Hand-over note, plate mill visit, finishing hall.

Today two people chalk and stamp every steel plate by hand as it stops on the roller table. It is slow, the texts get mixed up, and nobody should stand there. They want a floor-mounted six-axis industrial arm with a plate-marking head. Other mills have the same job: plan for 1,500 complete machines a year.

What they need:
- 150 kg at the tool flange, head included, at 3.20 m reach (swing axis to wrist centre), three shifts a day.
- At least 300° of swing, to serve tables on both sides.
- Two lines of text per plate, characters at least 10 mm high, lines at least 200 mm long, written within 6 s of touching down and within 2 mm of the called place. The text must survive shot blasting and primer, and be read back before the plate moves.
- The head may rest on the plate but must not scrape it. Plates come with loose scale.
- Arm sealed to IP67; the hall is hosed down.
- Arm and head together under 1,700 kg, for their crane.

What it must fit:
- Existing foundations: eight M24 screws on an 800 mm circle, in pairs 15° apart, centred on the four diagonals.
- Tool flange to ISO 9409-1-160 with M12 threads, because they own other tools.
- 400 V three-phase from a separate cabinet, and air at 6 bar.

Money: factory cost of arm and head no more than €48,000.

Our side: we are a robot builder with our own foundry and machine shop. No single piece may need a tool dearer than €40,000, and each assembly station has two fitters and one 500 kg hoist.

## Design

**What full stretch does to the shoulder**

I put 320 mm between swing and shoulder axes, 1,280 mm in the lower arm and 1,605 mm from elbow to wrist centre. With the lower arm at its 85° limit and the wrist level with the elbow, reach is 320 + 1,275 + 1,605 = 3,200 mm.

There the payload loads the shoulder with 150 × 9.81 × 3.08 = 4,530 N m. With mass centres estimated, the links add about (229 × 0.65 + 180 × 1.35 + 199 × 2.3) × 9.81 = 8,330 N m. The total is 12.9 kN m. A cycloidal reducer with a 335 mm flange is rated at 4,900 N m and may peak at 12,250. The shoulder needs help.

**Springs, not a counterweight**

To take 7,300 N m of that, a counterweight 0.5 m behind the shoulder would need 7,300 / (9.81 × 0.5) = 1,490 kg, nearly the whole crane limit. A gas cylinder is compact, but its charge must be watched in a three-shift mill. I choose steel coil springs in a can behind the arm, pulling on an ear of the lower arm.

Three nested springs share a 280 mm bore. Together they give 73 N/mm and start at 19.7 kN. Full forward lean draws the rod out 246 mm: 19.7 + 0.073 × 246 = 37.7 kN. On a 193 mm lever that is 7.3 kN m, leaving about 5.6 kN m for the motor. The shoulder motor holds 30 × 242.7 × 0.85 = 6,190 N m.

The price is spring stress, about 960 MPa at full lean. The coils are hot-wound, tempered, shot-peened and preset.

**Three equal motors, two equal reducers**

Swing, shoulder and elbow use the same 6 kW motor, and shoulder and elbow the same reducer size. That serves the cost aim through fewer types and larger orders. At the elbow the payload asks 150 × 9.81 × 1.805 = 2,660 N m; with the forearm I estimate 4,940 at worst. The motor holds 30 × 270.2 × 0.85 = 6,890.

Swing works against inertia, not weight. I estimate 4,000 kg m² stretched out, so the 12,250 N m peak gives 3.1 rad/s² and reaches 100°/s in about 0.6 s.

**Roll and bend share one gear train**

The head with the tool disc weighs about 124 kg, with its mass centre some 0.6 m beyond the flange. Held level it loads bend, or roll, with 124 × 9.81 × 0.8 = 970 N m. Bought hollow reducers would do, but two more per robot hurt the cost. Our shop can cut spur gears, so both axes get the same three stages: 73/17 × 88/17 × 88/25 = 78.2. A 3.5 kW motor then holds 18 × 78.2 × 0.85 = 1,200 N m. The layout leaves the forearm's centre open for cables.

Play matters 1.3 m from the joint. The countershaft bearings sit in eccentric rings with 17 index holes, each worth 0.009 mm of play. The two slow meshes are set to 0.024 and 0.016 mm. With the motor mesh that makes 0.00038 rad, or 0.5 mm at the plate.

The turn axis only carries the head's small offset, so a 1.5 kW motor and a compact reducer holding 588 N m are ample: they carry 124 kg up to 588 / (124 × 9.81) = 0.48 m off the axis.

**Links as hollow castings**

Base, frame, lower arm, housing, forearm and wrist are ductile iron, sand-cast round cores. Welded boxes would need many hours from few people; at 1,500 a year patterns pay. Gear and cable covers are sand-cast aluminium, which also keeps tools cheap. Except in the base, the large bearing and reducer seats are ground. The lower arm stands to one side, so the forearm can fold past it. A bolted extension makes up the forearm's length, so the tube with the ground seats is only 952 mm long.

**Cables through a swing of 340°**

A loop outside the base would hang where plates and hoses pass. I take five lines up the swing axis inside a pipe. They are clamped at its foot and again 600 mm higher, on a steel bracket that turns with the frame: 170° / 0.6 m = 283° per metre, against 360 for the cables I buy. Keyed splitters on frame and housing feed the motors.

At the bend axis, two thin leads wind onto a moulded drum. The thicker, 8 mm, lies at 66 mm radius, 8.25 diameters against the 7.5 allowed. Where the slack bows out I estimate 62 mm, or 7.7 diameters. That is too close for an estimate: the bow has to be worked out over the whole bend travel, and the cover widened if it comes out tighter. The tool hose runs outside, so another tool can bring its own.

**Seven dots at a time**

Ink goes under the blaster, and a laser needs guarding round an open table. Air-driven carbide pins dent the steel and use the air already there.

One pin would need seven passes a line. At 330 mm/s, two lines of 200 mm take 14 × 200 / 330 = 8.5 s, too slow. Seven pins in a slanted row, 2 mm apart across the line, write characters 12 mm high in one pass. The row is 114 mm long, so of the 350 mm traverse 236 mm is usable text.

The robot stands still while a ball screw moves the pins, because swinging the whole arm for each line would shake the text. An air cylinder shifts the box 40 mm for the second line. Its 125 mm bore gives 7.4 kN, far more than the box's weight needs. A floating coupling leaves guiding to the rails.

**Resting without scraping**

Five sprung balls roll on the plate. Fixed soles stay 3 mm above it and stop the head if it comes down too far; the inductive probe sits 2 mm higher still. Two edge sensors find the plate, and a camera beside the box reads the text once the head has moved aside.

Most of the head's plates are milled aluminium, which needs no moulds. The traverse rails sit on a milled bed that stands on three points of the welded steel box, so weld distortion does not bend them.

**Building and servicing it**

The order is base, swing reducer, frame, shoulder, lower arm, balancer, forearm, wrist, head. The frame goes on before its drives; even with them it would weigh under 400 kg. The balancer is closed in a press. A second press holds the piston 5 mm off its stop while the three shafts go in, with the arm at dead centre.

Gear trains are set on the bench before their covers close. Each gearbox has oil plugs. The boards are under one lid at the rear, which carries the brake-release buttons. The head comes off with six M12 screws.

**Check against the brief**

- Reach 3.20 m: met, 3,200 mm.
- 150 kg at full reach, three shifts: missed for non-stop work. The shoulder motor holds the estimated 5.6 kN m, but the reducer's rated 4.9 is passed by weight alone, so the controller limits acceleration there and the shoulder needs a larger reducer, rated for the 6.8 kN m below; that costs mass, money and the size shared with the elbow. The elbow is about 1% over its rating, and more with the head held straight out; its life at that load has to be worked out. With the forearm folded over backward the shoulder needs an estimated 6.8 kN m, more than its motor can hold: the larger reducer needs a ratio of at least 6,800 / (30 × 0.85) = 267, and until then the controller lets the arm pass through that pose, not stop in it. An emergency stop can still catch it there, so the shoulder motor's brake must hold that load even with the outer spring broken, the strongest, which gives up to 2.2 of the springs' 5.6 kN m on that side: well over (6,800 + 2,200) / 242.7 = 37 N m at the present ratio. With the load held straight out at full stretch, the shoulder motor holds 150 kg only if its mass centre lies within about 0.4 m of the flange; roll and bend allow about 0.55 m. The mill must still tell us the masses and mass centres of its other tools.
- Head within the payload: met, about 124 kg even with the tool disc.
- Swing: met, 340°.
- Characters and lines: met, 12 mm, 236 mm, two lines.
- 6 s: to be tested. The slides need 2.5 s, but pins must then strike 165 times a second; at half speed it is 4.6 s, plus the lift between the lines.
- Within 2 mm: to be tested. Play in roll and bend can give 0.5 mm each.
- Surviving blasting, and read-back: to be tested.
- No scraping: to be tested. On clean, flat plate the soles stay 3 mm clear, but loose scale may jam a ball, and more than 3 mm of unevenness brings a sole down. So the robot lifts the head 14 mm before the cylinder shifts the box, and sets it down again for the second line; whether lifting, setting down and settling fit into the 1.4 s that half speed leaves must be tried.
- IP67: to be tested.
- Mass: met. The budget is 1,380 kg; adding up the pieces gives nearer 1,480, against 1,700. That leaves 220 kg for the larger shoulder reducer and its seats.
- Foundation, flange, 400 V and 6 bar: met, with eight 30 mm holes on the 800 mm circle, 7.5° either side of each diagonal, eleven M12 threads and a dowel hole on the 160 mm circle, 400 V motors and a cylinder sized at 6 bar.
- Hoist: met for every step of assembly, as no single lift reaches 400 kg of the 500 allowed; the finished arm is too heavy for it and leaves the station by crane.
- Cost and tool limit: not costed. Every piece and tool has to be priced against the €48,000 and €40,000 before release. Shared motors and gears, sand castings and milled plate serve them.

Weak spots: springs are a wearing part if every cycle leans fully, and a broken one can leave the shoulder motor more than it holds; a fatigue test must set when the whole balancer is exchanged. I have the first wrist bodies and balancer housings sectioned for pores beside the bearing rings and trunnion bosses. The controller keeps the hose outrigger off the wrist.

The model below has neither the larger shoulder reducer nor a shoulder brake chosen for that load. The reducer's wider seats in frame and lower arm, and the brake's torque and room at the new ratio, have to be worked out. These two, the elbow reducer's life, the balancer's exchange interval, the bow of the bend leads and the costing hold up its release.

design.py (build123d, millimetres) builds the pieces and their assembly, and ends with product, the parts list, where each made piece names the folder of its shop programs. Its other words: bodies: what moves as one, the first standing still; joins: how the copies of a body hold; joints: a tree, each at 0 in the pose drawn; loops: pins that close a linkage; couples: gears, screws, belts and cables; springs: their two ends; cables: drawn only; order: each copy with the way it comes from, and how far; show: about six seconds of the product at work; stands: false if it is held, hung or bolted down; mounted: what a wall, door or bench holds; yearly: how many are made in a year; spec: the ratings, loads, sizes and flows of such a product; turn: leaves its place by turning; drives: what moves each axis; tools: tool points with their payload. Part 1 of 6:

FILE: design.py
"""Heavy six-axis arm, 150 kg at 3.20 m, with a spring balancer and a plate-marking head."""
import math
from bisect import bisect
from collections import namedtuple
from functools import cache
from itertools import accumulate

from build123d import *


# ------------------------------------------------------------------ patterns and feature tables
# A feature lies along "X", "Y" or "Z"; its spots are (y, z), (x, z) or (x, y); mouth, end and floor are measured along it.
Holes = namedtuple("Holes", "axis spots mouth end d kind", defaults=["drill"])  # kind: drill, ream, tap, or fine (pitch 1.5)
Seat = namedtuple("Seat", "axis spots mouth floor d land fit lead edge", defaults=[0, False, 0, None])  # a round recess; land: where its floor ends inside; fit: true if bored, or "ground"
Spigot = namedtuple("Spigot", "axis spots mouth floor d land fit lead edge", defaults=[True, 0, None])  # a round outside; land: where its shoulder ends outside
Flat = namedtuple("Flat", "axis circles mouth floor width")  # a faced band inside the hull of some circles
Round = namedtuple("Round", "outside inside", defaults=[()])  # a turned piece: steps (d, from, to) along z; a cone is (d, from, to, d)
Gear = namedtuple("Gear", "module teeth start end backlash", defaults=[0.06])  # backlash: the part of the module by which its teeth are thinned
Key = namedtuple("Key", "width height over")  # DIN 6885; over: how far it stands above the shaft
CENTRE = [(0, 0)]
PITCH = {3: 0.5, 4: 0.7, 5: 0.8, 6: 1, 8: 1.25, 10: 1.5, 12: 1.75, 16: 2, 20: 2.5, 24: 3, 27: 2}
FINE_PITCH = 1.5
CLEAR = {3: 3.4, 4: 4.5, 5: 5.5, 6: 6.6, 8: 9, 10: 11, 12: 13.5, 16: 17.5, 24: 30}
STOCK = 3  # machining stock on castings
CORED_FROM = 70  # smaller blind seats are cut from the solid
LEAD_IN = 0.5  # on turned edges
EDGE_BREAK = 0.3  # the programs take this off the cut edges that a hand meets; it is left undrawn
FIT_LEAD, SEAL_LEAD, LEAD_ANGLE = 1, 2.5, 30  # a seat's or spigot's lead: the length of its lead-in, from its mouth or else its edge
LIP_LEAD = 5  # where a shaft enters a lip seal, ISO 6194
LIP_RELIEF = 2 * LIP_LEAD * math.tan(math.radians(LEAD_ANGLE))
TIGHT, CUP_TIGHT, RING_TIGHT = 0.03, 0.04, 0.05  # shafts under cones (m6), large bores over cups (N7), eccentric rings, which stay tight in a warm aluminium cover
SHRINK = {19: 0.01, 28: 0.02, 42: 0.045}  # shafts under keyed gears: at 160 C, which is under their temper of 180, each gear goes on with 0.02 of play
SHIM, SHIM_SEAT = 0.5, 52.4  # picked at assembly to set each pair of taper bearings; the recess that centres it


def polar(r, angle, about=(0, 0)):
    return (about[0] + r * math.cos(math.radians(angle)), about[1] + r * math.sin(math.radians(angle)))


def ring(pcd, count, start=0, about=(0, 0)):
    return [polar(pcd / 2, start + 360 * k / count, about) for k in range(count)]


def clusters(start, *rows):
    """Three groups of screws, between a reducer's crankshafts; a row is (radius, count, degrees apart)."""
    return [polar(r, start + 120 * group + step * (k - (count - 1) / 2)) for group in range(3) for r, count, step in rows for k in range(count)]


def grid(us, vs):
    return [(u, v) for u in us for v in vs]


def corners(u0, u1, v0, v1, r):
    return [(u1 - r, v0 + r, r), (u1 - r, v1 - r, r), (u0 + r, v1 - r, r), (u0 + r, v0 + r, r)]


def square(side, r, about=(0, 0)):
    return corners(about[0] - side / 2, about[0] + side / 2, about[1] - side / 2, about[1] + side / 2, r)


def hull(circles, inset=0):
    """The sketch of a band stretched anticlockwise round circles (u, v, r)."""
    pairs = list(zip(circles, [*circles[1:], circles[0]]))
    normals = [math.degrees(math.atan2(b[1] - a[1], b[0] - a[0]) - math.acos((a[2] - b[2]) / math.dist(a[:2], b[:2]))) for a, b in pairs]
    edges = []
    for k, (a, b) in enumerate(pairs):
        wrap = (normals[k] - normals[k - 1]) % 360
        edges.append(Edge.make_three_point_arc(*[polar(a[2] - inset, normals[k - 1] + wrap * part, a) for part in (0, 0.5, 1)]))
        edges.append(Edge.make_line(polar(a[2] - inset, normals[k], a), polar(b[2] - inset, normals[k], b)))
    return Face(Wire(edges))


def outline(points):
    """The sketch of a polygon; a corner (u, v, r) is rounded."""
    if sum(a[0] * b[1] - a[1] * b[0] for a, b in zip(points, [*points[1:], points[0]])) < 0:
        points = points[::-1]
    with BuildSketch() as shape:
        Polygon(*[p[:2] for p in points], align=None)
        for u, v, r in (p for p in points if len(p) == 3):
            fillet(shape.vertices().sort_by_distance((u, v, 0))[0], r)
    return shape.sketch


def round_rim(circles, inset, count, start=0.0):
    """Evenly spaced spots along a cover's rim."""
    wire = hull(circles, inset).wire()
    first = wire.param_at_point(max((u + r - inset, v) for u, v, r in circles))
    return [(round(p.X, 1), round(p.Y, 1)) for p in (wire.position_at((first + (k + start) / count) % 1) for k in range(count))]


# ------------------------------------------------------------------ axes and pose
SHOULDER_AT = (320, 780)
LOWER_ARM, ELBOW_OFFSET, UPPER_ARM, WRIST_TO_FLANGE = 1280, 200, 1592.5, 200
POSE = {"swing": 0, "shoulder": -8, "elbow": 25.5, "roll": 0, "bend": 72.5, "turn": -72}
TRAVEL = {"swing": (-170, 170), "shoulder": (-65, 85), "elbow": (-180, 70), "roll": (-300, 300), "bend": (-130, 130), "turn": (-360, 360)}
SPEED = {"swing": 100, "shoulder": 90, "elbow": 90, "roll": 170, "bend": 120, "turn": 190}
ELBOW_AT = (0, -ELBOW_OFFSET)  # seen from the line of axis 4
ARM_TOP = (0, LOWER_ARM)

# ------------------------------------------------------------------ motors, reducers, bearings and seals
Motor = namedtuple("Motor", "side length flange pilot pcd screw shaft collar reach key socket stall peak kw kg winding")  # socket: thread, how far back, how proud
Winding = namedtuple("Winding", "rpm per_amp plug")  # top speed, at which each gives about 350 V; N m/A; the amperes that its plug bears
KEY_6, KEY_8, KEY_10 = Key(6, 6, 2.5), Key(8, 7, 3), Key(10, 8, 3)
RATED_RPM = 3000
MAIN_MOTOR = Motor(160, 240, 18, 130, 185, 10, 28, 20, 70, KEY_8, (40, 215, 14), 30, 80, 6, 27, Winding(4500, 1.3, 70))  # axes 1 to 3
WRIST_MOTOR = Motor(130, 222, 16, 95, 145, 8, 19, 26, 60, KEY_6, (23, 206, 14), 18, 42, 3.5, 14, Winding(3600, 1.6, 30))  # axes 4 and 5
TURN_MOTOR = Motor(90, 170, 12, 70, 102, 8, 19, 8, 45, KEY_6, (16, 30, 2), 5.5, 14, 1.5, 5.5, Winding(4500, 1.3, 15))  # axis 6, with a gland for its two flying leads
Reducer = namedtuple("Reducer", "carrier body flange front back length case_spots case_screw out_spots out_screw sun planet ratio rated peak kg")
SHOULDER_REDUCER = Reducer(236, 284, 335, 20, 48, 110, ring(306, 32), 12, clusters(90, (90, 4, 17), (63, 3, 24)), 16, 44, 70, 242.73, 4900, 12250, 57)
ELBOW_REDUCER = SHOULDER_REDUCER._replace(out_spots=clusters(90, (78, 6, 15), (58, 5, 20)), out_screw=12, ratio=270.176)
TURN_REDUCER = Reducer(138, 156, 188, 36, 52, 62, ring(173, 18), 8, ring(120, 12, 15), 8, 30, 40, 125.8, 784, 1960, 11)
SWING_REDUCER = Reducer(360, 400, 470, 110, 140, 155, ring(438, 16, 11.25), 12, clusters(90, (160, 4, 9.5)), 16, 140, 84, 191.35, 4900, 12250, 130)
PLANET_WIDTH = 14
O_RING_CORD = 3.53  # radial seals, in grooves 2.8 deep
FACE_CORD, FACE_GROOVE, PIPE_O_RING, CARRIER_O_RING = 3, 2.3, 107, 290  # face seals: cord, depth of the groove, bores
Ring = namedtuple("Ring", "bore outer width")
Taper = namedtuple("Taper", "bore outer width cone cup roller rollers lean")
TUBE_BEARING = Taper(160, 220, 38, 38, 30, 14.5, 32, 12)  # 32932
JOINT_BEARING = Taper(120, 165, 29, 29, 23, 11, 32, 12)  # 32924
SHAFT_BEARING = Taper(25, 52, 16.25, 15, 13, 6.3, 16, 11.92)  # 30205
EYE_BEARING, SCREW_BEARING = Ring(40, 80, 23), Ring(15, 60, 25)  # 22208; a flanged double-row thrust bearing for ball screws
PIPE_SEAL, TUBE_SEAL, TAIL_SEAL, JOURNAL_SEAL, EYE_SEAL = Ring(110, 130, 12), Ring(215, 240, 12), Ring(75, 95, 10), Ring(120, 140, 7.5), Ring(50, 68, 8)
TRUNNION_BUSH, ROD_BUSH, ROD_WIPER = Ring(50, 55, 30), Ring(60, 65, 40), Ring(60, 70, 7)
BUSH_TIGHT, BUSH_PLAY = 0.09, 0.17  # as sold; pressing a bush in takes 0.08 of its play
PIPE_GUARD, TAIL_GUARD = Ring(86, 96, 16), Ring(44, 54, 16)  # rubber, where twisting cables leave a bore
SHAFT_SHIM, JOINT_SHIM = Ring(42, 52, SHIM), Ring(120, 150, SHIM)
PLUG = 16  # DIN 906 taper oil plugs, M16 x 1.5, which seal in the thread


def motor_spots(motor, about=(0, 0)):
    return ring(motor.pcd, 4, 45, about)


def motor_o_ring(motor):
    return motor.pilot + 5


def shifted(spots, to):
    return [(u + to[0], v + to[1]) for u, v in spots]


def flipped(spots):
    return [(u, -v) for u, v in spots]


# ------------------------------------------------------------------ spur gears of axes 4 and 5, from the motor's face
# Each countershaft's cups sit in two eccentric rings; one index hole changes a mesh's play by 0.009. The case's measured centres and the gears' roll test give the
# hole, counted from the middle one, and both rings are pressed in on it, with their pins in sight. That leaves the play drawn, 0.024 and 0.016: 0.9 arcmin at the joint
CLOSE_MESH = 0.004  # the flanks are honed after hardening, which is not listed
BULL, SLOW_PINION = Gear(3, 73, 26, 66, CLOSE_MESH), Gear(3, 17, 25, 67, CLOSE_MESH)
SLOW_WHEEL, FAST_PINION = Gear(2, 88, 68, 88, CLOSE_MESH), Gear(2, 17, 66, 89, CLOSE_MESH)
FAST_WHEEL, MOTOR_PINION = Gear(1.5, 88, 38, 58), Gear(1.5, 25, 36, 61)
STAGES = [(BULL, SLOW_PINION), (SLOW_WHEEL, FAST_PINION), (FAST_WHEEL, MOTOR_PINION)]
TRAIN_RATIO = math.prod(wheel.teeth / pinion.teeth for wheel, pinion in STAGES)
POCKET_FLOOR, CASE_FLOOR, CASE_JOINT, COVER_ROOF, COVER_POCKET, COVER_TOP = 7, 24, 56, 91, 105.25, 114
RING_FLOOR = COVER_POCKET + SHIM / 2
WHEEL_ROOM, CAGE_RELIEF, RELIEF_DEPTH = 231, 44, 1.5
HUB_FACE, HUB_BORE, HUB_SPOTS, HUB_DOWELS, DOWEL_DEPTH = 25, 75, ring(100, 8, 22.5), ring(100, 4), 11
CUP_SEAT = SHAFT_BEARING.outer - 0.01  # pressing the ring in closes it by 0.03 more
CONE_SEAT, CONE_BACKS = SHAFT_BEARING.bore + 0.02, (POCKET_FLOOR + SHAFT_BEARING.width, COVER_POCKET - SHAFT_BEARING.width)
ECCENTRIC, RING_SEAT, INDEX_PIN, INDEX_CIRCLE, INDEX_STEP, INDEX_COUNT = 0.08, 68, 3, 60, 9, 17
ECCENTRIC_RING = Round([(RING_SEAT + RING_TIGHT, 0, SHAFT_BEARING.cup)], [(51.4, 0, SHAFT_BEARING.cup)])
ECCENTRIC_BORE = Seat("Z", [(ECCENTRIC, 0)], SHAFT_BEARING.cup, 0, CUP_SEAT, 0, True, FIT_LEAD)
ECCENTRIC_HOLES = {"index holes": Holes("Z", [polar(INDEX_CIRCLE / 2, INDEX_STEP * (k - INDEX_COUNT // 2)) for k in range(INDEX_COUNT)], SHAFT_BEARING.cup, 0, INDEX_PIN + 0.1),
                   "jacking holes": Holes("Z", ring(INDEX_CIRCLE, 2, 90), SHAFT_BEARING.cup, 0, 4, "tap"),
                   "mark of the thick side": Holes("Z", [(-INDEX_CIRCLE / 2, 0)], SHAFT_BEARING.cup, SHAFT_BEARING.cup - 0.5, INDEX_PIN + 0.1)}
BULL_BLANK = Round([(135, HUB_FACE, BULL.start), (225, BULL.start, BULL.end)], [(HUB_BORE + 0.03, HUB_FACE, 46), (192, 46, BULL.end)])
BULL_HOLES = Holes("Z", HUB_SPOTS, 46, HUB_FACE, CLEAR[10])
BULL_WINDOWS = Holes("Z", ring(162, 12, 15), 46, BULL.start, 22)
BULL_DOWELS = Holes("Z", HUB_DOWELS, 46, HUB_FACE, 10)  # for spring pins, which are driven last and give where hardening has moved a hole
SLOW_SEAT, FAST_SEAT, FAST_HUB = 42, 28, 48
SLOW_SHAFT_BLANK = Round([(CONE_SEAT, 8, CONE_BACKS[0]), (33, CONE_BACKS[0], 25), (57, 25, 67), (SLOW_SEAT + SHRINK[SLOW_SEAT], 67, 88), (33, 88, CONE_BACKS[1]), (CONE_SEAT, CONE_BACKS[1], 104)])
FAST_SHAFT_BLANK = Round([(CONE_SEAT, 8, 24), (FAST_SEAT + SHRINK[FAST_SEAT], 24, 66), (38, 66, CONE_BACKS[1]), (CONE_SEAT, CONE_BACKS[1], 104)])
SLOW_WHEEL_BLANK = Round([(56, 67, 68), (180, 68, 88)], [(SLOW_SEAT, 67, 88)])  # its shrink fit alone carries 860 N m, and the drive's peak is 690
FAST_WHEEL_BLANK = Round([(FAST_HUB, CONE_BACKS[0], 38), (135, 38, 58), (FAST_HUB, 58, 66)], [(FAST_SEAT, CONE_BACKS[0], 66)])  # its hub is the lower cone's shoulder
MOTOR_PINION_BLANK = Round([(33, 26, 36), (40.5, 36, MOTOR_PINION.end)], [(WRIST_MOTOR.shaft, 26, MOTOR_PINION.end)])
END_WASHER, END_SCREW_SEAT = Ring(6.4, 25, 2), 6  # a screw in the shaft's end keeps the lightly shrunk gears of the three small motors on
KEY_LENGTH, SLOW_KEY_AT, FAST_KEY_AT = 18, (KEY_10, SLOW_SEAT / 2, 77.5), (KEY_8, FAST_SEAT / 2, 48)  # key, radius of the seat, middle of the key
CENTRE_GEAR, SWING_PINION = Gear(2.5, 93, -44, -18), Gear(2.5, 23, 40, 70)
SWING_PINION_BLANK = Round([(46, 20, 40), (62.5, 40, 70)], [(MAIN_MOTOR.shaft, 20, 70)])
BEND_FOLD, ROLL_FOLD = (180, 180, 180), (205, 135, 100)  # the way from each shaft to the next
CONE_SIDESTEP, CONE_LIFT = 1.2, 5.5  # so far off centre the slow shaft's lower cone passes the bull wheel's teeth, and so far over its seat its cup leaves that room
COVER_DOWEL_FIT, COVER_DOWEL_DEPTH, DOWEL_FLOAT = 8.02, 9, 1.5  # each cover takes one dowel in a reamed hole, and the other in a slot that is so much longer each way


def centres(wheel, pinion):
    return wheel.module * (wheel.teeth + pinion.teeth) / 2


def shaft_spots(fold):
    """Bull wheel, slow shaft, fast shaft and motor."""
    return list(accumulate(zip(STAGES, fold), lambda at, stage: polar(centres(*stage[0]), stage[1], at), initial=(0, 0)))


def ring_spots(fold):
    """The eccentric rings' seats, set off square to each mesh."""
    return [polar(ECCENTRIC, way + 90, spot) for spot, way in zip(shaft_spots(fold)[1:3], fold)]


def index_spots(fold):
    return [polar(INDEX_CIRCLE / 2, way - 90, spot) for spot, way in zip(ring_spots(fold), fold)]


def dowel_slot(axis, dowels, joint):
    """Along the line of both dowels: it clocks the cover, whatever their distance."""
    (u0, v0), (u1, v1) = dowels
    way = math.degrees(math.atan2(v1 - v0, u1 - u0))
    return Flat(axis, [(*polar(end * DOWEL_FLOAT, way, dowels[1]), COVER_DOWEL_FIT / 2) for end in (-1, 1)], joint, joint - COVER_DOWEL_DEPTH, COVER_DOWEL_FIT / 2)


BEND_SHAFTS, BEND_RINGS, BEND_INDEXES = [spots(BEND_FOLD) for spots in (shaft_spots, ring_spots, index_spots)]
ROLL_SHAFTS, ROLL_RINGS, ROLL_INDEXES = [[(-u, v) for u, v in spots(ROLL_FOLD)] for spots in (shaft_spots, ring_spots, index_spots)]

# ------------------------------------------------------------------ base
FOOT_QUARTER = [(315, 90, 120), (377, 180, 60), (377, 290, 60), (300, 360, 60), (185, 360, 60), (90, 310, 120)]
ANCHOR_SPOTS = ring(800, 4, 37.5) + ring(800, 4, 52.5)
PAD_HEIGHT, FOOT_HEIGHT, BASE_SEAT, OIL_FLOOR, BASE_REAR, LID_LEVEL = 4, 35, 215, 176, -627, 175
BASE_HUB = [(0, 20), (600, 20), (596, 39, 8), (540, 58, 40), (492, 150, 150), (484, BASE_SEAT + STOCK), (0, BASE_SEAT + STOCK)]
BASE_ROOM = [(0, PAD_HEIGHT), (544, PAD_HEIGHT), (512, 48, 60), (462, 163, 20), (0, 163)]
BASE_TAIL, TAIL_FLOOR = corners(BASE_REAR - 5.5, -150, -180, 180, 22), 19
TAIL_MOUTH, TAIL_ROOM = corners(-152, 152, 32, 150, 16), corners(-164, 164, TAIL_FLOOR, 155, 16)
LID, LID_OPENING = corners(-615, -385, -165, 165, 16), corners(-590, -410, -140, 140, 20)
LID_SPOTS = grid((-602, -500, -398), (-153, 153)) + grid((-602, -398), (-51, 51))
PLATE, PLATE_SPOTS = corners(-172, 172, 6, 172, 8), grid((-141, -47, 47, 141), (18, 162)) + grid((-162, 162), (90,))
COVER_SHEET, GASKET_SHEET, GASKET_GAP = 3, 2, 1.6
LID_UNDER, PLATE_BACK = LID_LEVEL + GASKET_GAP, BASE_REAR - GASKET_GAP
Socket = namedtuple("Socket", "thread pitch nut spots")
# Power, signals and tool supply each have a shell of their own size, so no floor lead fits another's socket
BASE_SOCKET, TOOL_SOCKET, AIR_INLET = Socket(40, 1.5, 46, [(38, 90)]), Socket(32, 1.5, 36, [(108, 118)]), Socket(27, 1.5, 32, [(108, 60)])
POWER_AT, POWER_FOOT, POWER_SPOTS = (-62, 90), 5, grid((-55, 55), (-32.5, 32.5))  # heavy-duty connector, bulkhead housing size 32B
POWER_FLANGE, POWER_INSERT = corners(-62, 62, -45, 45, 6), corners(-42, 42, -35, 35, 4)
SOCKET_NUT, SOCKET_DEPTH, AIR_LINE, AIR_BORE = 6, 22, 16, 11
BUTTON_D, BUTTON_DEPTH, BUTTON_SPOTS = 22, 40, grid((-500,), range(-110, 111, 44))  # one brake release for each axis
BOARD_SIZE, BOARD_SPOTS, BOARD_THICK = (140, 80), grid((-64, 64), (-34, 34)), 1.6
BOARDS_AT, BATTERY_AT, SPACER_HEIGHT = [(-500, 88), (-500, -88)], (-500, 0), 12
BATTERY_SPOTS = [(-45, 0), (45, 0)]
EARTH_AT, EARTH_FACE, EARTH_STUD_AT, EARTH_WASHER = (-142, 46), -606, (-132, 134), Ring(5.3, 10, 0.6)
BULKHEAD, CLAMP_AT, CLAMP_D = (-372, -352), (0, 87), 100  # the wall that shuts the boards' bay, and the cables' way through it
TRUNKS = {"brakes": (9, -16, 64), "power": (28, -20, 96), "tool": (18, 22, 72), "signals": (14, 22, 108), "air": (AIR_LINE, 37, 90)}  # diameter, place in the clamp
SYNC_D, SYNC_1 = 8, (0, 268)  # each axis has two reamed seats that a calibration pin joins at one known angle
STOP_RADIUS = 280
PIPE_SPOTS, PIPE_TOP = ring(130, 4, 45), 432
BASE_CUTS = {
    "pads": Seat("Z", ANCHOR_SPOTS, -STOCK, 0, 84),
    "reducer face": Seat("Z", CENTRE, BASE_SEAT + STOCK, BASE_SEAT, SWING_REDUCER.flange + 3, 380),
    "reducer bore": Seat("Z", CENTRE, BASE_SEAT, BASE_SEAT - 18, SWING_REDUCER.body + 0.15, 370, True, SEAL_LEAD),
    "pipe seat": Seat("Z", CENTRE, OIL_FLOOR + STOCK, OIL_FLOOR - 8, 146, 90, True, FIT_LEAD),
    "O-ring seat": Seat("Z", CENTRE, OIL_FLOOR - 8, OIL_FLOOR - 8 - FACE_GROOVE, PIPE_O_RING + 7.2, 90),
    "anchor faces": Seat("Z", ANCHOR_SPOTS, FOOT_HEIGHT, FOOT_HEIGHT - 2, 56),
    "lid face": Flat("Z", corners(-622, -378, -172, 172, 20), LID_LEVEL + STOCK, LID_LEVEL, 36),
    "plate face": Flat("X", corners(-184, 184, -6, 182, 12), BASE_REAR - 2 * STOCK, BASE_REAR, 40),
    "earth face": Seat("X", [EARTH_AT], EARTH_FACE - STOCK, EARTH_FACE, 18)}
BASE_HOLES = {
    "anchors": Holes("Z", ANCHOR_SPOTS, FOOT_HEIGHT - 2, 0, CLEAR[24]),
    "reducer": Holes("Z", SWING_REDUCER.case_spots, BASE_SEAT, BASE_SEAT - 24, 12, "tap"),
    "pipe": Holes("Z", PIPE_SPOTS, OIL_FLOOR - 8, OIL_FLOOR - 20, 6, "tap"),
    "lid": Holes("Z", LID_SPOTS, LID_LEVEL, LID_LEVEL - 12, 6, "tap"),
    "plate": Holes("X", PLATE_SPOTS, BASE_REAR, BASE_REAR + 12, 6, "tap"),
    "boards": Holes("Z", [s for at in BOARDS_AT for s in shifted(BOARD_SPOTS, at)], TAIL_FLOOR, TAIL_FLOOR - 8, 3, "tap"),
    "battery": Holes("Z", shifted(BATTERY_SPOTS, BATTERY_AT), TAIL_FLOOR, TAIL_FLOOR - 9, 4, "tap"),
    "earth": Holes("X", [EARTH_AT], EARTH_FACE, EARTH_FACE + 11, 5, "tap"),
    "sync": Holes("Z", [SYNC_1], BASE_SEAT - STOCK, BASE_SEAT - 20, SYNC_D, "ream"),
    "oil way": Holes("Y", [(0, OIL_FLOOR + 10)], -244, -186, 12),
    "oil drain": Holes("Y", [(0, OIL_FLOOR + 10)], -244.5, -230, PLUG, "fine")}
PIPE_LAND = (PIPE_SEAL.bore, PIPE_TOP - 30, PIPE_TOP - LIP_LEAD)  # hardened and plunge-ground for the seal
CENTRE_PIPE = Round([(PIPE_O_RING - 1, OIL_FLOOR - 10, OIL_FLOOR - 8), (145.85, OIL_FLOOR - 8, OIL_FLOOR), (PIPE_SEAL.bore + 1, OIL_FLOOR, PIPE_LAND[1] - 2),
                     (PIPE_SEAL.bore + 1, PIPE_LAND[1] - 2, PIPE_LAND[1], PIPE_SEAL.bore), PIPE_LAND, (PIPE_SEAL.bore, PIPE_LAND[2], PIPE_TOP, PIPE_SEAL.bore - LIP_RELIEF)], [(PIPE_GUARD.outer, OIL_FLOOR - 10, PIPE_TOP)])
PIPE_HOLES = Holes("Z", PIPE_SPOTS, OIL_FLOOR, OIL_FLOOR - 8, CLEAR[6])
# The trunks are torsion-rated robot cables and a polyurethane air tube, all for 360 degrees a metre each way. They twist only between
# a clamp in the centre pipe's foot and a gland on a bracket high on the frame, and hang between the two in a slack bow
TWIST_SPOTS = {"brakes": (28, -12), "power": (0, -22), "tool": (18, 14), "signals": (-20, 10), "air": (-8, 31)}  # places in clamp and gland
TWIST_FOOT, TWIST_LENGTH, PIPE_CLAMP_LENGTH, GLAND_LENGTH = OIL_FLOOR + 14, 600, 24, 30
TWIST_TOP, PIPE_DRAIN_AT, RISE_RADIUS = TWIST_FOOT + TWIST_LENGTH, (-28, -14), 110
TWIST_BOW = 1.1  # how far each bows, for each mm that it lies off the axis
ARCH_FOOT, ARCH_RADIUS, ARCH_WAY = TWIST_TOP + GLAND_LENGTH, 120, 160  # above the bracket they turn with the frame, and arch over to its rear

# ------------------------------------------------------------------ the harness's junctions
Junction = namedtuple("Junction", "size spots screw ports")  # a port is (face, spot on it, cable's diameter)
HARNESS_D, SLEEVE_D, HOSE_D, CONDUIT_D, MAIN_LEAD, WRIST_LEAD = 68, 120, 54, 18, 18, 12
JUNCTION_FOOT, PORT_LENGTH = 10, 12
FRAME_SPLITTER = Junction((100, 120, 72), [(-40, -50), (40, 50)], 6, {
    "power": ("-X", (-26, 30), TRUNKS["power"][0]), "tool": ("-X", (42, 54), TRUNKS["tool"][0]), "signals": ("-X", (6, 57), TRUNKS["signals"][0]), "brakes": ("-X", (12, 18), TRUNKS["brakes"][0]),
    "air": ("-X", (-43, 58), AIR_LINE), "motor 1": ("+Y", (-27, 24), MAIN_LEAD), "motor 2": ("+Y", (13, 48), MAIN_LEAD), "harness": ("+Z", (0, 0), HARNESS_D)})
ARM_SPLITTER = Junction((110, 110, 92), [(-45, 45), (45, -45)], 6, {
    "harness": ("-Y", (-4, 46), HARNESS_D), "hose": ("+X", (0, 57), HOSE_D), "motor 3": ("+Y", (26, 30), MAIN_LEAD), "motor 4": ("+Y", (-16, 70), WRIST_LEAD),
    "motor 5": ("-X", (-22, 40), WRIST_LEAD), "motor 6": ("-X", (22, 40), WRIST_LEAD)})
HEAD_JUNCTION = Junction((80, 104, 68), [(0, -22), (0, 22)], 5, {
    "hose": ("-X", (0, 34), HOSE_D), "laser": ("-Y", (-18, 40), 20), "servo": ("-Y", (20, 40), 16), "valves": ("+Y", (-16, 20), 14), "camera": ("+Y", (20, 20), 8),
    **{f"conduit {k}": ("+X", (32 * k - 32, 20 if k % 2 else 50), CONDUIT_D) for k in range(3)}})

# ------------------------------------------------------------------ frame
FRAME_SEAT, DECK, MOTOR_1_FACE = BASE_SEAT + SWING_REDUCER.back, 428, 442
MOTOR_1_AT = (0, centres(CENTRE_GEAR, SWING_PINION))
GEAR_ROOF, PINION_FLOOR = 404, 367  # the pinion's pocket is blind, so the land under the carrier's O-ring is whole
ARM_FACE, CASE_FACE, MOTOR_FACE = -142, -94, 16  # across axes 2 and 3
CASE_END, SPUR_FLOOR = MOTOR_FACE - 45, MOTOR_FACE - 30
ELBOW_FACE, ELBOW_CASE, ELBOW_CASE_END = [y - 24 for y in (ARM_FACE, CASE_FACE, CASE_END)]  # reducer 3 stands further out, clear of the arm tube
TRUNNION_AT, BALANCER_Y, CRADLE_HALF = (-349, 652), -215, 208
FRAME_DRUM = [(0, FRAME_SEAT - 6), (400, FRAME_SEAT - 6, 4), (412, 385, 15), (450, 404), (0, 404)]
FRAME_DECK = [(215, 170, 70), (-10, 0, 250), (-130, -235, 75), (195, -340, 74)]
SHOULDER_RING = [(0, -122), (408, -122, 8), (412, -72, 30), (396, -40, 30), (306, MOTOR_FACE - 2, 30), (250, MOTOR_FACE + STOCK), (0, MOTOR_FACE + STOCK)]
SHOULDER_WALL_SPAN = (-116, -80)
SHOULDER_WALL = [(85, 410), (228, 410), (512, 626, 12), (521, 790), (130, 830), (112, 560, 200)]
LEDGE = [(222, 410), (512, 622, 4), (440, 622, 20), (385, 585, 60), (165, 410)]
LEDGE_SPAN = (-218, -50)
DAMPER_SIZE, DAMPER_SPOTS = (36, 62, 22), [(0, -17), (0, 17)]
DAMPER_ACROSS = [(v, u) for u, v in DAMPER_SPOTS]
FRONT_STOP_AT, FRONT_STOP_FACE, REAR_STOP_AT, REAR_STOP_FACE = (445, -190), 607, (-168, 568), 333  # dampers just past the ends of axis 2
SYNC_LUG, SYNC_2 = [(295, 970), (385, 960), (350, 1016, 8), (328, 1016, 8)], (19, 220)
RIB_THICK, BUTTRESS = 30, [(410, 185, -112, 212, 6), (470, 205, -112, 190, 6), (560, 250, -112, 115, 6), (660, 300, -112, -22, 6)]
CRADLE_ROOT = [(FRAME_SEAT, -200, 0, -285, -50, 3), (402, -285, 0, -360, -200, 3)]  # the outer arm runs on under the deck into the drum, so both trunnions give alike
OUTER_CRADLE = [*CRADLE_ROOT, (440, -335, -75, -395, -290, 3.5), (485, -380, -180, -420, -352, 4), (535, -402, -238, -430, -385, 5),
                (595, -411, -275, -433, -393, 6), (640, -409, -289, -433, -393, 6), (711, -408, -290, -433, -393, 6)]
INNER_CRADLE = [(402, -255, -80, -50, 8, 5), (460, -325, -130, -44, 6, 5), (535, -392, -225, -39, 4, 5), (595, -411, -275, -37, 3, 6),
                (640, -409, -289, -37, 3, 6), (711, -408, -290, -37, 3, 6)]
CRADLE_BOSSES = [(-362, 566), (-314, 566), (-338, 512), (-294, 512)]  # for a fork-lift pocket
STOP_PIN_TOP, STOP_PIN_LENGTH, STOP_PIN_GRIP = FRAME_SEAT + 39, 130, 54
CRADLE_FACES = (BALANCER_Y - CRADLE_HALF, BALANCER_Y + CRADLE_HALF)
FRAME_CUTS = {
    "carrier seat": Seat("Z", CENTRE, FRAME_SEAT - 6, FRAME_SEAT, SWING_REDUCER.carrier, 288, "ground", FIT_LEAD),
    "stop pin seat": Seat("Z", [(STOP_RADIUS, 0)], FRAME_SEAT - 6, STOP_PIN_TOP, 40, 2, True, FIT_LEAD),
    "motor 1 face": Flat("Z", square(172, 12, MOTOR_1_AT), MOTOR_1_FACE + STOCK, MOTOR_1_FACE, 60),
    "motor 1 pilot": Seat("Z", [MOTOR_1_AT], MOTOR_1_FACE, MOTOR_1_FACE - 6, MAIN_MOTOR.pilot, 60, "ground", FIT_LEAD),
    "seal bore": Seat("Z", CENTRE, DECK, DECK - 14, PIPE_SEAL.outer, 110, True, FIT_LEAD),
    "screw wells": Seat("Z", flipped(SWING_REDUCER.out_spots), FRAME_SEAT + 48, FRAME_SEAT + 45, 28),
    "flange recess": Seat("Y", [SHOULDER_AT], -122, CASE_FACE, SHOULDER_REDUCER.flange + 7, 246),
    "reducer bore": Seat("Y", [SHOULDER_AT], CASE_FACE, CASE_END, SHOULDER_REDUCER.body, 190, "ground", SEAL_LEAD),
    "motor 2 face": Seat("Y", [SHOULDER_AT], MOTOR_FACE + STOCK, MOTOR_FACE, 226, 110),
    "motor 2 pilot": Seat("Y", [SHOULDER_AT], MOTOR_FACE, MOTOR_FACE - 6, MAIN_MOTOR.pilot, 60, "ground", FIT_LEAD),
    "outer trunnion face": Seat("Y", [TRUNNION_AT], CRADLE_FACES[0] - 11, CRADLE_FACES[0], 69, 48),
    "outer trunnion bore": Seat("Y", [TRUNNION_AT], CRADLE_FACES[0], CRADLE_FACES[0] + 35, TRUNNION_BUSH.outer, 48, True, FIT_LEAD),
    "inner trunnion face": Seat("Y", [TRUNNION_AT], CRADLE_FACES[1] + 11, CRADLE_FACES[1], 69, 48),
    "inner trunnion bore": Seat("Y", [TRUNNION_AT], CRADLE_FACES[1], CRADLE_FACES[1] - 35, TRUNNION_BUSH.outer, 48, True, FIT_LEAD)}
FRAME_SPLITTER_AT = (195, -345)
# The trunk bracket: a leg on the shoulder wall, and a shelf bent from it that holds the trunks' gland on axis 1
TRUNK_SHEET, TRUNK_BEND, SHELF_RADIUS, SHELF_ROOT = 6, 8, 58, (40, 104)
GLAND_THREAD, GLAND_PITCH, GLAND_FLATS, GLAND_NUT = 90, 2, 100, 8  # EN 60423
TRUNK_LEG_BACK, SHELF_UNDER = SHOULDER_WALL_SPAN[1], TWIST_TOP + 10
TRUNK_LEG_FACE, SHELF_TOP = TRUNK_LEG_BACK + TRUNK_SHEET, SHELF_UNDER + TRUNK_SHEET
TRUNK_BEND_AT = (TRUNK_LEG_FACE + TRUNK_BEND, SHELF_UNDER - TRUNK_BEND)
TRUNK_LEG = [(SHELF_ROOT[0], TRUNK_BEND_AT[1]), (SHELF_ROOT[0], 650, 50), (125, 535, 12), (195, 535, 12), (195, 585, 20), (SHELF_ROOT[1], 700, 60), (SHELF_ROOT[1], TRUNK_BEND_AT[1])]
SHELF = [(SHELF_ROOT[0], TRUNK_BEND_AT[0]), (SHELF_ROOT[1], TRUNK_BEND_AT[0]), (SHELF_ROOT[1], -20, 40), (26, SHELF_RADIUS, 50),
         (-SHELF_RADIUS, SHELF_RADIUS, 56), (-SHELF_RADIUS, -SHELF_RADIUS, 56), (SHELF_ROOT[0], -SHELF_RADIUS, 4)]
TRUNK_LEG_SCREWS, TRUNK_LEG_DOWELS = [(140, 588), (176, 552)], [(140, 552), (176, 588)]
FRAME_HOLES = {
    "carrier": Holes("Z", flipped(SWING_REDUCER.out_spots), FRAME_SEAT + 45, FRAME_SEAT, CLEAR[16]),
    "motor 1": Holes("Z", motor_spots(MAIN_MOTOR, MOTOR_1_AT), MOTOR_1_FACE, MOTOR_1_FACE - 20, 10, "tap"),
    "reducer 2": Holes("Y", shifted(SHOULDER_REDUCER.case_spots, SHOULDER_AT), CASE_FACE, CASE_FACE + 26, 12, "tap"),
    "motor 2": Holes("Y", motor_spots(MAIN_MOTOR, SHOULDER_AT), MOTOR_FACE, MOTOR_FACE - 20, 10, "tap"),
    "stop pin": Holes("Z", [(STOP_RADIUS, 0)], STOP_PIN_TOP, STOP_PIN_TOP + 19, 12, "tap"),
    "front stop": Holes("Z", shifted(DAMPER_ACROSS, FRONT_STOP_AT), FRONT_STOP_FACE, FRONT_STOP_FACE - 12, 6, "tap"),
    "rear stop": Holes("X", shifted(DAMPER_ACROSS, REAR_STOP_AT), REAR_STOP_FACE, REAR_STOP_FACE + 12, 6, "tap"),
    "sync 1": Holes("Z", [SYNC_1], DECK - 4, DECK - 24, SYNC_D, "ream"),
    "sync 2": Holes("Y", shifted([SYNC_2], SHOULDER_AT), -46, -66, SYNC_D, "ream"),
    "splitter": Holes("Z", shifted(FRAME_SPLITTER.spots, FRAME_SPLITTER_AT), DECK, DECK - 13, 6, "tap"),
    "trunk bracket": Holes("Y", TRUNK_LEG_SCREWS, TRUNK_LEG_BACK, TRUNK_LEG_BACK - 16, 6, "tap"),
    "bracket dowels": Holes("Y", TRUNK_LEG_DOWELS, TRUNK_LEG_BACK, TRUNK_LEG_BACK - 13, 8),
    "fork-lift bosses": Holes("Y", CRADLE_BOSSES, -438, -420, 12, "tap"),
    "oil 1": Holes("Z", [(-62, -85)], DECK, GEAR_ROOF - 4, PLUG, "fine"),
    "oil 2": Holes("Y", ring(190, 2, 90, SHOULDER_AT), MOTOR_FACE, SPUR_FLOOR - 4, PLUG, "fine")}
STOP_PIN = Round([(39.95, -STOP_PIN_LENGTH, 0)], [(20, -STOP_PIN_LENGTH, -STOP_PIN_GRIP), (CLEAR[12], -STOP_PIN_GRIP, 0)])

# ------------------------------------------------------------------ lower arm: height, rear, front, outer side, inner side, fullness, parting
ARM_PARTING, ARM_FLOOR, ELBOW_FLOOR = -240, -168, -216
ARM_ROWS = [(z, -half, half, outer, -148, n, ARM_PARTING) for z, half, outer, n in (
    (0, 163, -372, (2.6, 5)), (60, 162, -374, (2.9, 4.2)), (200, 155, -374, (5, 2.7)), (420, 147, -366, (7, 2.1)),
    (750, 141, -362, (7, 2)), (1080, 135, -362, (7, 2.1)), (1220, 131, -358, (6, 2.6)), (LOWER_ARM, 131, -357, (5, 2.8)))]
ARM_ROOM = [(z, -half, half, outer, inner, n, ARM_PARTING) for z, half, outer, inner, n in (
    (40, 100, -335, -180, (3, 3)), (130, 130, -342, -168, (3.5, 3)), (260, 141, -341, -160, (5, 2.7)), (420, 136, -335, -159, (6.5, 2.3)),
    (750, 131, -333, -158, (6.5, 2.3)), (1060, 125, -332, -158, (6.5, 2.3)), (1160, 114, -322, -166, (4.5, 2.4)), (1245, 88, -298, -180, (3, 2.4)))]
ARM_FLAT = [(-325, -190), (-360, 0, 400), (-358, 180, 900), (-346, 440, 3000), (-344, 1140, 260), (-246, 1425), (-420, 1425), (-420, -190)]
LOW_OPENING, TOP_OPENING = [(0, -8, 130), (0, 70, 88)], [(0, LOWER_ARM, 108), (0, LOWER_ARM - 68, 66)]
EAR_AT, EAR_SLOT = (-205, -10), (-244, -183)
EAR = [(*EAR_AT, 48), (-90, 0, 85)]
EAR_HEEL = (-209, -53)  # on the inner cheek, to meet the rear damper
EAR_FACE, EAR_PAD, EAR_FLOOR = -266, -186, -172
EAR_ROOM = [(-300, 70), (-150, 70, 10), (-136, 20, 60), (-136, -45, 80), (-118, -95, 60), (-125, -170), (-300, -170)]
ARM_PADS = [(0, 1020), (0, 555)]  # for cable clamps
ARM_BOSSES = [[(-22, 278), (-22, 253)], [(56, 248), (56, 223)], [(60, 1048), (60, 1023)], [(48, 745)], [(-62, 192)], [(-28, 1048)]]  # the holes in each boss
ARM_LUG, ARM_SPARES, HUB_SPARE = corners(98, 126, 1137, 1188, 4), [(93, 306), (95, 286)], (116, 98)
SPARE_FACE = -345
DAMPER_AT, DAMPER_FACE = (-172, 680), 143
ELBOW_RELIEF = ELBOW_FACE - 4  # the arm's inner side, where reducer 3's screws pass it
NOTCH_SPAN, NOTCH_FLOOR, LUG_END = (1008, 1126), -186, -180  # the housing's two lugs run in a notch across the arm's inner side
ELBOW_STOP_AT, ELBOW_STOP_FACES, SYNC_3 = (-166, 1058), (22, 57), (0, -178)  # dampers just past the ends of axis 3
DAMPER_SLEEVE = Round([(9, 0, 6), (12.5, 6, 7.5)], [(CLEAR[6], 0, 7.5)])
ARM_CUTS = {
    "shoulder rim": Seat("Y", CENTRE, ARM_FACE + 7, ARM_FACE + 4, 280, 230),
    "shoulder seat": Seat("Y", CENTRE, ARM_FACE + 7, ARM_FACE, SHOULDER_REDUCER.carrier, 0, "ground", FIT_LEAD, ARM_FACE + 4),
    "elbow rim": Seat("Y", [ARM_TOP], ELBOW_FACE + 7, ELBOW_FACE + 4, 260, 230),
    "elbow seat": Seat("Y", [ARM_TOP], ELBOW_FACE + 7, ELBOW_FACE, ELBOW_REDUCER.carrier, 0, "ground", FIT_LEAD, ELBOW_FACE + 4),
    "shoulder screw face": Seat("Y", CENTRE, ARM_FLOOR - STOCK, ARM_FLOOR, 206),
    "elbow screw face": Seat("Y", [ARM_TOP], ELBOW_FLOOR - STOCK, ELBOW_FLOOR, 176),
    "ear face": Seat("Y", [EAR_AT], EAR_FACE - STOCK, EAR_FACE, 64),
    "ear bore": Seat("Y", [EAR_AT], EAR_FACE, EAR_PAD, EYE_SEAL.bore, 0, True, FIT_LEAD),
    "ear socket": Seat("Y", [EAR_AT], EAR_PAD, EAR_FLOOR, EYE_BEARING.bore, 0, True),
    "spot faces": Seat("Y", ARM_SPARES, -354, SPARE_FACE, 9)}  # the drill starts square on the arm's sloping edge

ARM_HOLES = {
    "shoulder": Holes("Y", flipped(SHOULDER_REDUCER.out_spots), ARM_FLOOR, ARM_FACE, CLEAR[16]),
    "elbow": Holes("Y", shifted(flipped(ELBOW_REDUCER.out_spots), ARM_TOP), ELBOW_FLOOR, ELBOW_FACE, CLEAR[12]),
    "ear": Holes("Y", [EAR_AT], EAR_FLOOR, -146, 16, "tap"),
    "pads": Holes("Y", [s for at in ARM_PADS for s in shifted([(-16, 0), (16, 0)], at)], -350, -324, 8, "tap"),
    "bosses": Holes("Y", [spot for spots in ARM_BOSSES for spot in spots], -362, -321, 8, "tap"),
    "spares": Holes("Y", ARM_SPARES, SPARE_FACE, SPARE_FACE + 10, 6, "tap"),
    "hub spare": Holes("Y", [HUB_SPARE], -360, -350, 6, "tap"),
    "sync 2": Holes("Y", [SYNC_2], -146, -154, SYNC_D, "ream"),
    "sync 3": Holes("Y", shifted([SYNC_3], ARM_TOP), ELBOW_RELIEF, ELBOW_RELIEF - 10, SYNC_D, "ream"),
    "rear stop": Holes("X", shifted(DAMPER_SPOTS, ELBOW_STOP_AT), ELBOW_STOP_FACES[0], ELBOW_STOP_FACES[0] + 12, 6, "tap"),
    "front stop": Holes("X", shifted(DAMPER_SPOTS, ELBOW_STOP_AT), ELBOW_STOP_FACES[1], ELBOW_STOP_FACES[1] - 12, 6, "tap"),
    "damper": Holes("X", shifted(DAMPER_SPOTS, DAMPER_AT), DAMPER_FACE, DAMPER_FACE - 12, 6, "tap")}

# ------------------------------------------------------------------ balancer, from its trunnions toward the eye
CAN_REAR, CAN_FRONT, SPRING_WALL, CAN_BOSS = -135, 365, 322, 174
CAN = [(0, CAN_REAR - STOCK), (344, CAN_REAR - STOCK), (344, -98, 8), (300, -88, 10), (300, 268, 4), (306, 272, 4), (306, 304, 20), (282, 340, 14), (240, 342, 4), (232, 357, 6), (186, 360), (184, CAN_FRONT + STOCK), (0, CAN_FRONT + STOCK)]
CAN_BORE, SLEEVE_SEAT, ROD_D = 280, 90, 60
CAN_CUTS = {
    "rear face": Seat("X", CENTRE, CAN_REAR - STOCK, CAN_REAR, 352, 264),
    "front face": Seat("X", CENTRE, CAN_FRONT + STOCK, CAN_FRONT, 200, 70),
    "sleeve bore": Seat("X", CENTRE, CAN_FRONT, SPRING_WALL - 1, SLEEVE_SEAT, SLEEVE_SEAT - 2 * STOCK, True, FIT_LEAD),
    "right socket": Seat("Y", CENTRE, -CAN_BOSS, 10 - CAN_BOSS, TRUNNION_BUSH.bore, 0, True),
    "left socket": Seat("Y", CENTRE, CAN_BOSS, CAN_BOSS - 10, TRUNNION_BUSH.bore, 0, True)}
CAN_HOLES = {
    "end plate": Holes("X", ring(318, 8, 22.5), CAN_REAR, CAN_REAR + 26, 12, "tap"),
    "sleeve": Holes("X", ring(140, 4, 45), CAN_FRONT, CAN_FRONT - 24, 10, "tap"),
    "right trunnion": Holes("Y", CENTRE, 10 - CAN_BOSS, 43 - CAN_BOSS, 16, "tap"),
    "left trunnion": Holes("Y", CENTRE, CAN_BOSS - 10, CAN_BOSS - 43, 16, "tap")}
Spring = namedtuple("Spring", "wire outer coils seat wall preload")
# Three nested springs pull 20 kN at dead centre and 38 kN at full lean, where each keeps 0.04 n (D + d) to solid, as EN 13906-1 asks in dynamic duty. Their stress swings
# by 300 MPa in a lean to 60 degrees and by 465 in a full one, up to 960. They are hot-coiled in alternate hands, ground flat at the ends, preset and peened; drawn as tubes
OUTER_SPRING, INNER_SPRING, CORE_SPRING = Spring(22, 272, 5.4, -146, SPRING_WALL, 282), Spring(20, 222, 7.35, -170, 329, 262), Spring(17, 176, 10.25, -195, 332, 264)
SPRINGS = {"Outer spring": OUTER_SPRING, "Inner spring": INNER_SPRING, "Core spring": CORE_SPRING}
SPRING_GRADE = "54SiCrV6 to EN 10089, ground bar, quenched and tempered to 1800 MPa"
# The end plate is dished round the piston; measured back from its joint face
END_PLATE_THICK, END_PLATE_TOP, CAP_SPOTS = 12, 98, ring(132, 4, 45)
END_DISH = [(0, 8), (297, 8), (295, 28, 10), (156, END_PLATE_TOP), (152, END_PLATE_TOP + STOCK), (0, END_PLATE_TOP + STOCK)]
END_ROOM = [(0, -STOCK), (CAN_BORE + 2, -STOCK), (CAN_BORE, 25, 4), (158, 86, 4), (74, 86), (70, END_PLATE_TOP + STOCK), (0, END_PLATE_TOP + STOCK)]
END_PLATE_CUTS = {"joint face": Seat("Z", CENTRE, -STOCK, 0, 352, 274), "cap face": Seat("Z", CENTRE, END_PLATE_TOP + STOCK, END_PLATE_TOP, 166, 62),
                  "screw wells": Seat("Z", CAN_HOLES["end plate"].spots, END_PLATE_THICK + 2, END_PLATE_THICK, 20)}
END_PLATE_HOLES = {"screws": Holes("Z", CAN_HOLES["end plate"].spots, END_PLATE_THICK, 0, CLEAR[12]), "cap": Holes("Z", CAP_SPOTS, END_PLATE_TOP, END_PLATE_TOP - END_PLATE_THICK, 6, "tap"),
                   "hold-out press": Holes("Z", ring(116, 4), END_PLATE_TOP, END_PLATE_TOP - END_PLATE_THICK, 10, "tap")}
END_CAP = Round([(150, 0, 6), (112, 6, 22, 84)], [(70, 0, 14)])
END_CAP_HOLES = Holes("Z", CAP_SPOTS, 6, 0, CLEAR[6])
ROD_REAR, EYE_HALF, EYE_NECK, PISTON_SPOTS = -191, 25, 75, ring(34, 4, 45)
ROD_LENGTH = round(math.dist(TRUNNION_AT, SHOULDER_AT) - math.hypot(*EAR_AT) - EYE_NECK - ROD_REAR, 2)  # the piston is home at dead centre
PISTON_BACK, PISTON_BOSS = ROD_REAR - 25, ROD_REAR + 12  # a cup, whose steps seat the springs
PISTON = [(0, PISTON_BACK - STOCK), (148, PISTON_BACK - STOCK), (274, OUTER_SPRING.seat - 10), (275, OUTER_SPRING.seat), (INNER_SPRING.outer + 8, OUTER_SPRING.seat), (INNER_SPRING.outer + 4, INNER_SPRING.seat, 1.5),
          (CORE_SPRING.outer + 8, INNER_SPRING.seat), (CORE_SPRING.outer + 4, CORE_SPRING.seat, 1.5), (124, CORE_SPRING.seat, 8), (88, PISTON_BOSS, 4), (0, PISTON_BOSS)]
PISTON_CUTS = {"back": Seat("Z", CENTRE, PISTON_BACK - STOCK, PISTON_BACK, 162), "rod's socket": Seat("Z", CENTRE, PISTON_BOSS, ROD_REAR, ROD_D + 0.05, 0, True, FIT_LEAD)}
PISTON_HOLES = Holes("Z", PISTON_SPOTS, PISTON_BACK, ROD_REAR, CLEAR[12])
ROD_NOSE = Spigot("Z", CENTRE, ROD_LENGTH, ROD_LENGTH - 5, ROD_D, ROD_D + 4, False, SEAL_LEAD)
ROD_HOLES = {"piston": Holes("Z", PISTON_SPOTS, 0, 30, 12, "tap"), "eye": Holes("Z", CENTRE, ROD_LENGTH, ROD_LENGTH - 42, 24, "tap")}
GUIDE_SLEEVE = Round([(84, 215, SPRING_WALL), (SLEEVE_SEAT - 0.04, SPRING_WALL, CAN_FRONT), (170, CAN_FRONT, 379)], [(65, 215, 255), (62, 255, 332), (65, 332, 372), (ROD_WIPER.outer, 372, 379)])
SLEEVE_WELLS = Seat("Z", CAN_HOLES["sleeve"].spots, 379, 374, 18)
SLEEVE_HOLES = Holes("Z", CAN_HOLES["sleeve"].spots, 374, CAN_FRONT, CLEAR[10])
EYE, EYE_CORE = [(0, 0, 56), (10 - EYE_NECK - STOCK, 21, 10), (10 - EYE_NECK - STOCK, -21, 10)], 62
EYE_CUTS = {"front": Seat("Z", CENTRE, EYE_HALF + STOCK, EYE_HALF, 168, 58), "back": Seat("Z", CENTRE, -EYE_HALF - STOCK, -EYE_HALF, 168, 58),
            "neck": Seat("X", CENTRE, -EYE_NECK - STOCK, -EYE_NECK, 86),
            "bearing bore": Seat("Z", CENTRE, EYE_HALF, -EYE_BEARING.width / 2, EYE_BEARING.outer, 58, True),
            "seal bore": Seat("Z", CENTRE, -EYE_BEARING.width / 2, -EYE_HALF - 1, EYE_SEAL.outer, 58, True)}
EYE_HOLES = Holes("X", CENTRE, -EYE_NECK, 28 - EYE_NECK, 24, "tap")
NIPPLE_HOLE = Holes("Y", CENTRE, EYE[0][2], 42, 6, "tap")  # into the bearing's groove; old grease leaves under the seals' lips
EYE_COVER = Round([(EYE_BEARING.outer + 0.06, EYE_BEARING.width / 2, EYE_HALF)], [(EYE_SEAL.outer, EYE_BEARING.width / 2, EYE_HALF)])
EYE_SPACER = Round([(EYE_SEAL.bore, BALANCER_Y - EAR_PAD, -EYE_BEARING.width / 2)], [(EYE_BEARING.bore + 0.05, BALANCER_Y - EAR_PAD, -EYE_BEARING.width / 2)])
EYE_SHAFT = Round([(39.98, -42.5, EYE_BEARING.width / 2), (49.97, EYE_BEARING.width / 2, 51.5), (62, 51.5, 58)], [(CLEAR[16], -42.5, 5), (28, 5, 58)])
TRUNNION_SHAFT = Round([(49.95, CAN_BOSS - 10, CRADLE_HALF + 0.2), (67, CRADLE_HALF + 0.2, 218)], [(CLEAR[16], CAN_BOSS - 10, 200), (28, 200, 218)])

# ------------------------------------------------------------------ arm housing, tube and extension, along axis 4 from the elbow
ROLL_CASE, HOUSING_FRONT, FRONT_SHOULDER = -120, 310, 251
HOUSING_BARREL = [(0, ROLL_CASE - 10), (256, ROLL_CASE - 10), (216, -60, 80), (216, 170, 120), (264, 240, 60), (264, HOUSING_FRONT + STOCK, 8), (0, HOUSING_FRONT + STOCK)]
HOUSING_ROOM = [(0, -150), (150, -150), (150, -102, 4), (206, -100, 8), (188, -60, 60), (188, 172, 80), (222, 226, 8), (196, 237, 4), (196, 320), (0, 320)]
ELBOW_DRUM = [(0, ELBOW_CASE - 8), (364, ELBOW_CASE - 8, 4), (366, -92, 30), (312, -44, 30), (246, -24, 20), (240, MOTOR_FACE - 2, 8), (0, MOTOR_FACE - 2)]
HOUSING_WEB = [(40, -330), (170, -215, 80), (285, -190, 25), (298, -60), (40, -60)]
HOUSING_LUG = corners(148, 276, -196, -160, 8)
HOUSING_RIBS = [[(105, -88, 7), (205, -68, 7)], [(135, -136, 7), (245, -114, 7)]]
STOP_LUGS = [[(206, -185, 4), (255, -201, 4), (255, -156, 6), (206, -156, 6)], [(8, 6, 4), (52, 6, 8), (52, 55, 8), (10, 55, 4)]]
ROLL_CASE_RIM = [(*ROLL_SHAFTS[2], 96), (*ROLL_SHAFTS[3], 92), (0, 0, 138), (*ROLL_SHAFTS[1], 116)]
ROLL_COVER_SPOTS, ROLL_DOWELS = round_rim(ROLL_CASE_RIM, 11, 14), round_rim(ROLL_CASE_RIM, 11, 2, 1 / 14)
HOUSING_TOP, HOUSING_SPLITTER_AT, HOUSING_HOLDER_AT = 135, (150, 0), (270, 0)
HOLDER_SPOTS, HOLDER_REACH = [(0, -54), (0, 54)], 57
SYNC_4 = (132, 0)
TUBE_SEAL_SEAT = Seat("X", CENTRE, HOUSING_FRONT, HOUSING_FRONT - TUBE_SEAL.width - 1, TUBE_SEAL.outer, 204, True, FIT_LEAD)  # the tube's cone, 210 over its rollers, passes through this seal
HOUSING_CUTS = {
    "front face": Seat("X", CENTRE, HOUSING_FRONT + STOCK, HOUSING_FRONT, 272, 200),
    "front bore": Seat("X", CENTRE, HOUSING_FRONT, FRONT_SHOULDER, TUBE_BEARING.outer - CUP_TIGHT, 190, "ground", FIT_LEAD, TUBE_SEAL_SEAT.floor),
    "cover face": Flat("X", [(u, v, r + 2) for u, v, r in ROLL_CASE_RIM], ROLL_CASE - CASE_JOINT - STOCK, ROLL_CASE - CASE_JOINT, 28),
    "wheel room": Seat("X", CENTRE, ROLL_CASE - CASE_JOINT, ROLL_CASE - CASE_FLOOR, WHEEL_ROOM, 156),
    "rear bore": Seat("X", CENTRE, ROLL_CASE - CASE_FLOOR, ROLL_CASE - HUB_FACE + SHIM + JOINT_BEARING.width, JOINT_BEARING.outer - CUP_TIGHT, 144, "ground", FIT_LEAD),
    "shaft pockets": Seat("X", ROLL_RINGS, ROLL_CASE - CASE_FLOOR, ROLL_CASE - POCKET_FLOOR, RING_SEAT, 0, True, FIT_LEAD),
    "cage reliefs": Seat("X", ROLL_RINGS, ROLL_CASE - POCKET_FLOOR, ROLL_CASE - POCKET_FLOOR + RELIEF_DEPTH, CAGE_RELIEF),
    "motor 4 face": Flat("X", square(136, 12, ROLL_SHAFTS[3]), ROLL_CASE + STOCK, ROLL_CASE, 50),
    "motor 4 pilot": Seat("X", ROLL_SHAFTS[3:], ROLL_CASE, ROLL_CASE - 5, WRIST_MOTOR.pilot, 44, True, FIT_LEAD),
    "flange recess": Seat("Y", [ELBOW_AT], ELBOW_CASE - 8, ELBOW_CASE, ELBOW_REDUCER.flange + 7, 270),
    "reducer bore": Seat("Y", [ELBOW_AT], ELBOW_CASE, ELBOW_CASE_END, ELBOW_REDUCER.body, 190, "ground", SEAL_LEAD),
    "motor 3 face": Flat("Y", square(166, 12, ELBOW_AT), MOTOR_FACE + STOCK, MOTOR_FACE, 56),
    "motor 3 pilot": Seat("Y", [ELBOW_AT], MOTOR_FACE, MOTOR_FACE - 6, MAIN_MOTOR.pilot, 60, "ground", FIT_LEAD)}
HOUSING_HOLES = {
    "reducer 3": Holes("Y", shifted(ELBOW_REDUCER.case_spots, ELBOW_AT), ELBOW_CASE, ELBOW_CASE + 24, 12, "tap"),
    "motor 3": Holes("Y", motor_spots(MAIN_MOTOR, ELBOW_AT), MOTOR_FACE, MOTOR_FACE - 20, 10, "tap"),
    "motor 4": Holes("X", motor_spots(WRIST_MOTOR, ROLL_SHAFTS[3]), ROLL_CASE, ROLL_CASE - 16, 8, "tap"),
    "cover": Holes("X", ROLL_COVER_SPOTS, ROLL_CASE - CASE_JOINT, ROLL_CASE - CASE_JOINT + 19, 8, "tap"),
    "dowels": Holes("X", ROLL_DOWELS, ROLL_CASE - CASE_JOINT, ROLL_CASE - CASE_JOINT + 12, 8, "ream"),
    "index pins": Holes("X", ROLL_INDEXES, ROLL_CASE - POCKET_FLOOR, ROLL_CASE - POCKET_FLOOR + INDEX_PIN, INDEX_PIN, "ream"),
    "sync 3": Holes("Y", shifted([SYNC_3], ELBOW_AT), ELBOW_CASE - 8, -76, SYNC_D, "ream"),
    "sync 4": Holes("X", [SYNC_4], HOUSING_FRONT, HOUSING_FRONT - 13, SYNC_D, "ream"),
    "splitter": Holes("Z", shifted(ARM_SPLITTER.spots, HOUSING_SPLITTER_AT), HOUSING_TOP, HOUSING_TOP - 13, 6, "tap"),
    "holder": Holes("Z", shifted(HOLDER_SPOTS, HOUSING_HOLDER_AT), HOUSING_TOP, HOUSING_TOP - 16, 8, "tap"),
    "oil 3": Holes("Y", ring(196, 2, 0, ELBOW_AT), MOTOR_FACE - 2, SPUR_FLOOR - 4, PLUG, "fine")}
ROLL_COVER_CUTS = {
    "joint face": Flat("X", [(u, v, r + 2) for u, v, r in ROLL_CASE_RIM], ROLL_CASE - CASE_JOINT + STOCK, ROLL_CASE - CASE_JOINT, 28),
    "shaft pockets": Seat("X", ROLL_RINGS, ROLL_CASE - COVER_ROOF, ROLL_CASE - RING_FLOOR, RING_SEAT, 0, True, FIT_LEAD),
    "shim seats": Seat("X", ROLL_RINGS, ROLL_CASE - RING_FLOOR, ROLL_CASE - COVER_POCKET - SHIM, SHIM_SEAT),
    "cage reliefs": Seat("X", ROLL_RINGS, ROLL_CASE - COVER_POCKET - SHIM, ROLL_CASE - COVER_POCKET - RELIEF_DEPTH, CAGE_RELIEF),
    "seal bore": Seat("X", CENTRE, ROLL_CASE - COVER_ROOF, ROLL_CASE - COVER_ROOF - 12, TAIL_SEAL.outer, 76, True, FIT_LEAD),
    "screw wells": Seat("X", ROLL_COVER_SPOTS, ROLL_CASE - COVER_TOP + 10, ROLL_CASE - CASE_JOINT - 24, 16)}
ROLL_COVER_SLOT = dowel_slot("X", ROLL_DOWELS, ROLL_CASE - CASE_JOINT)
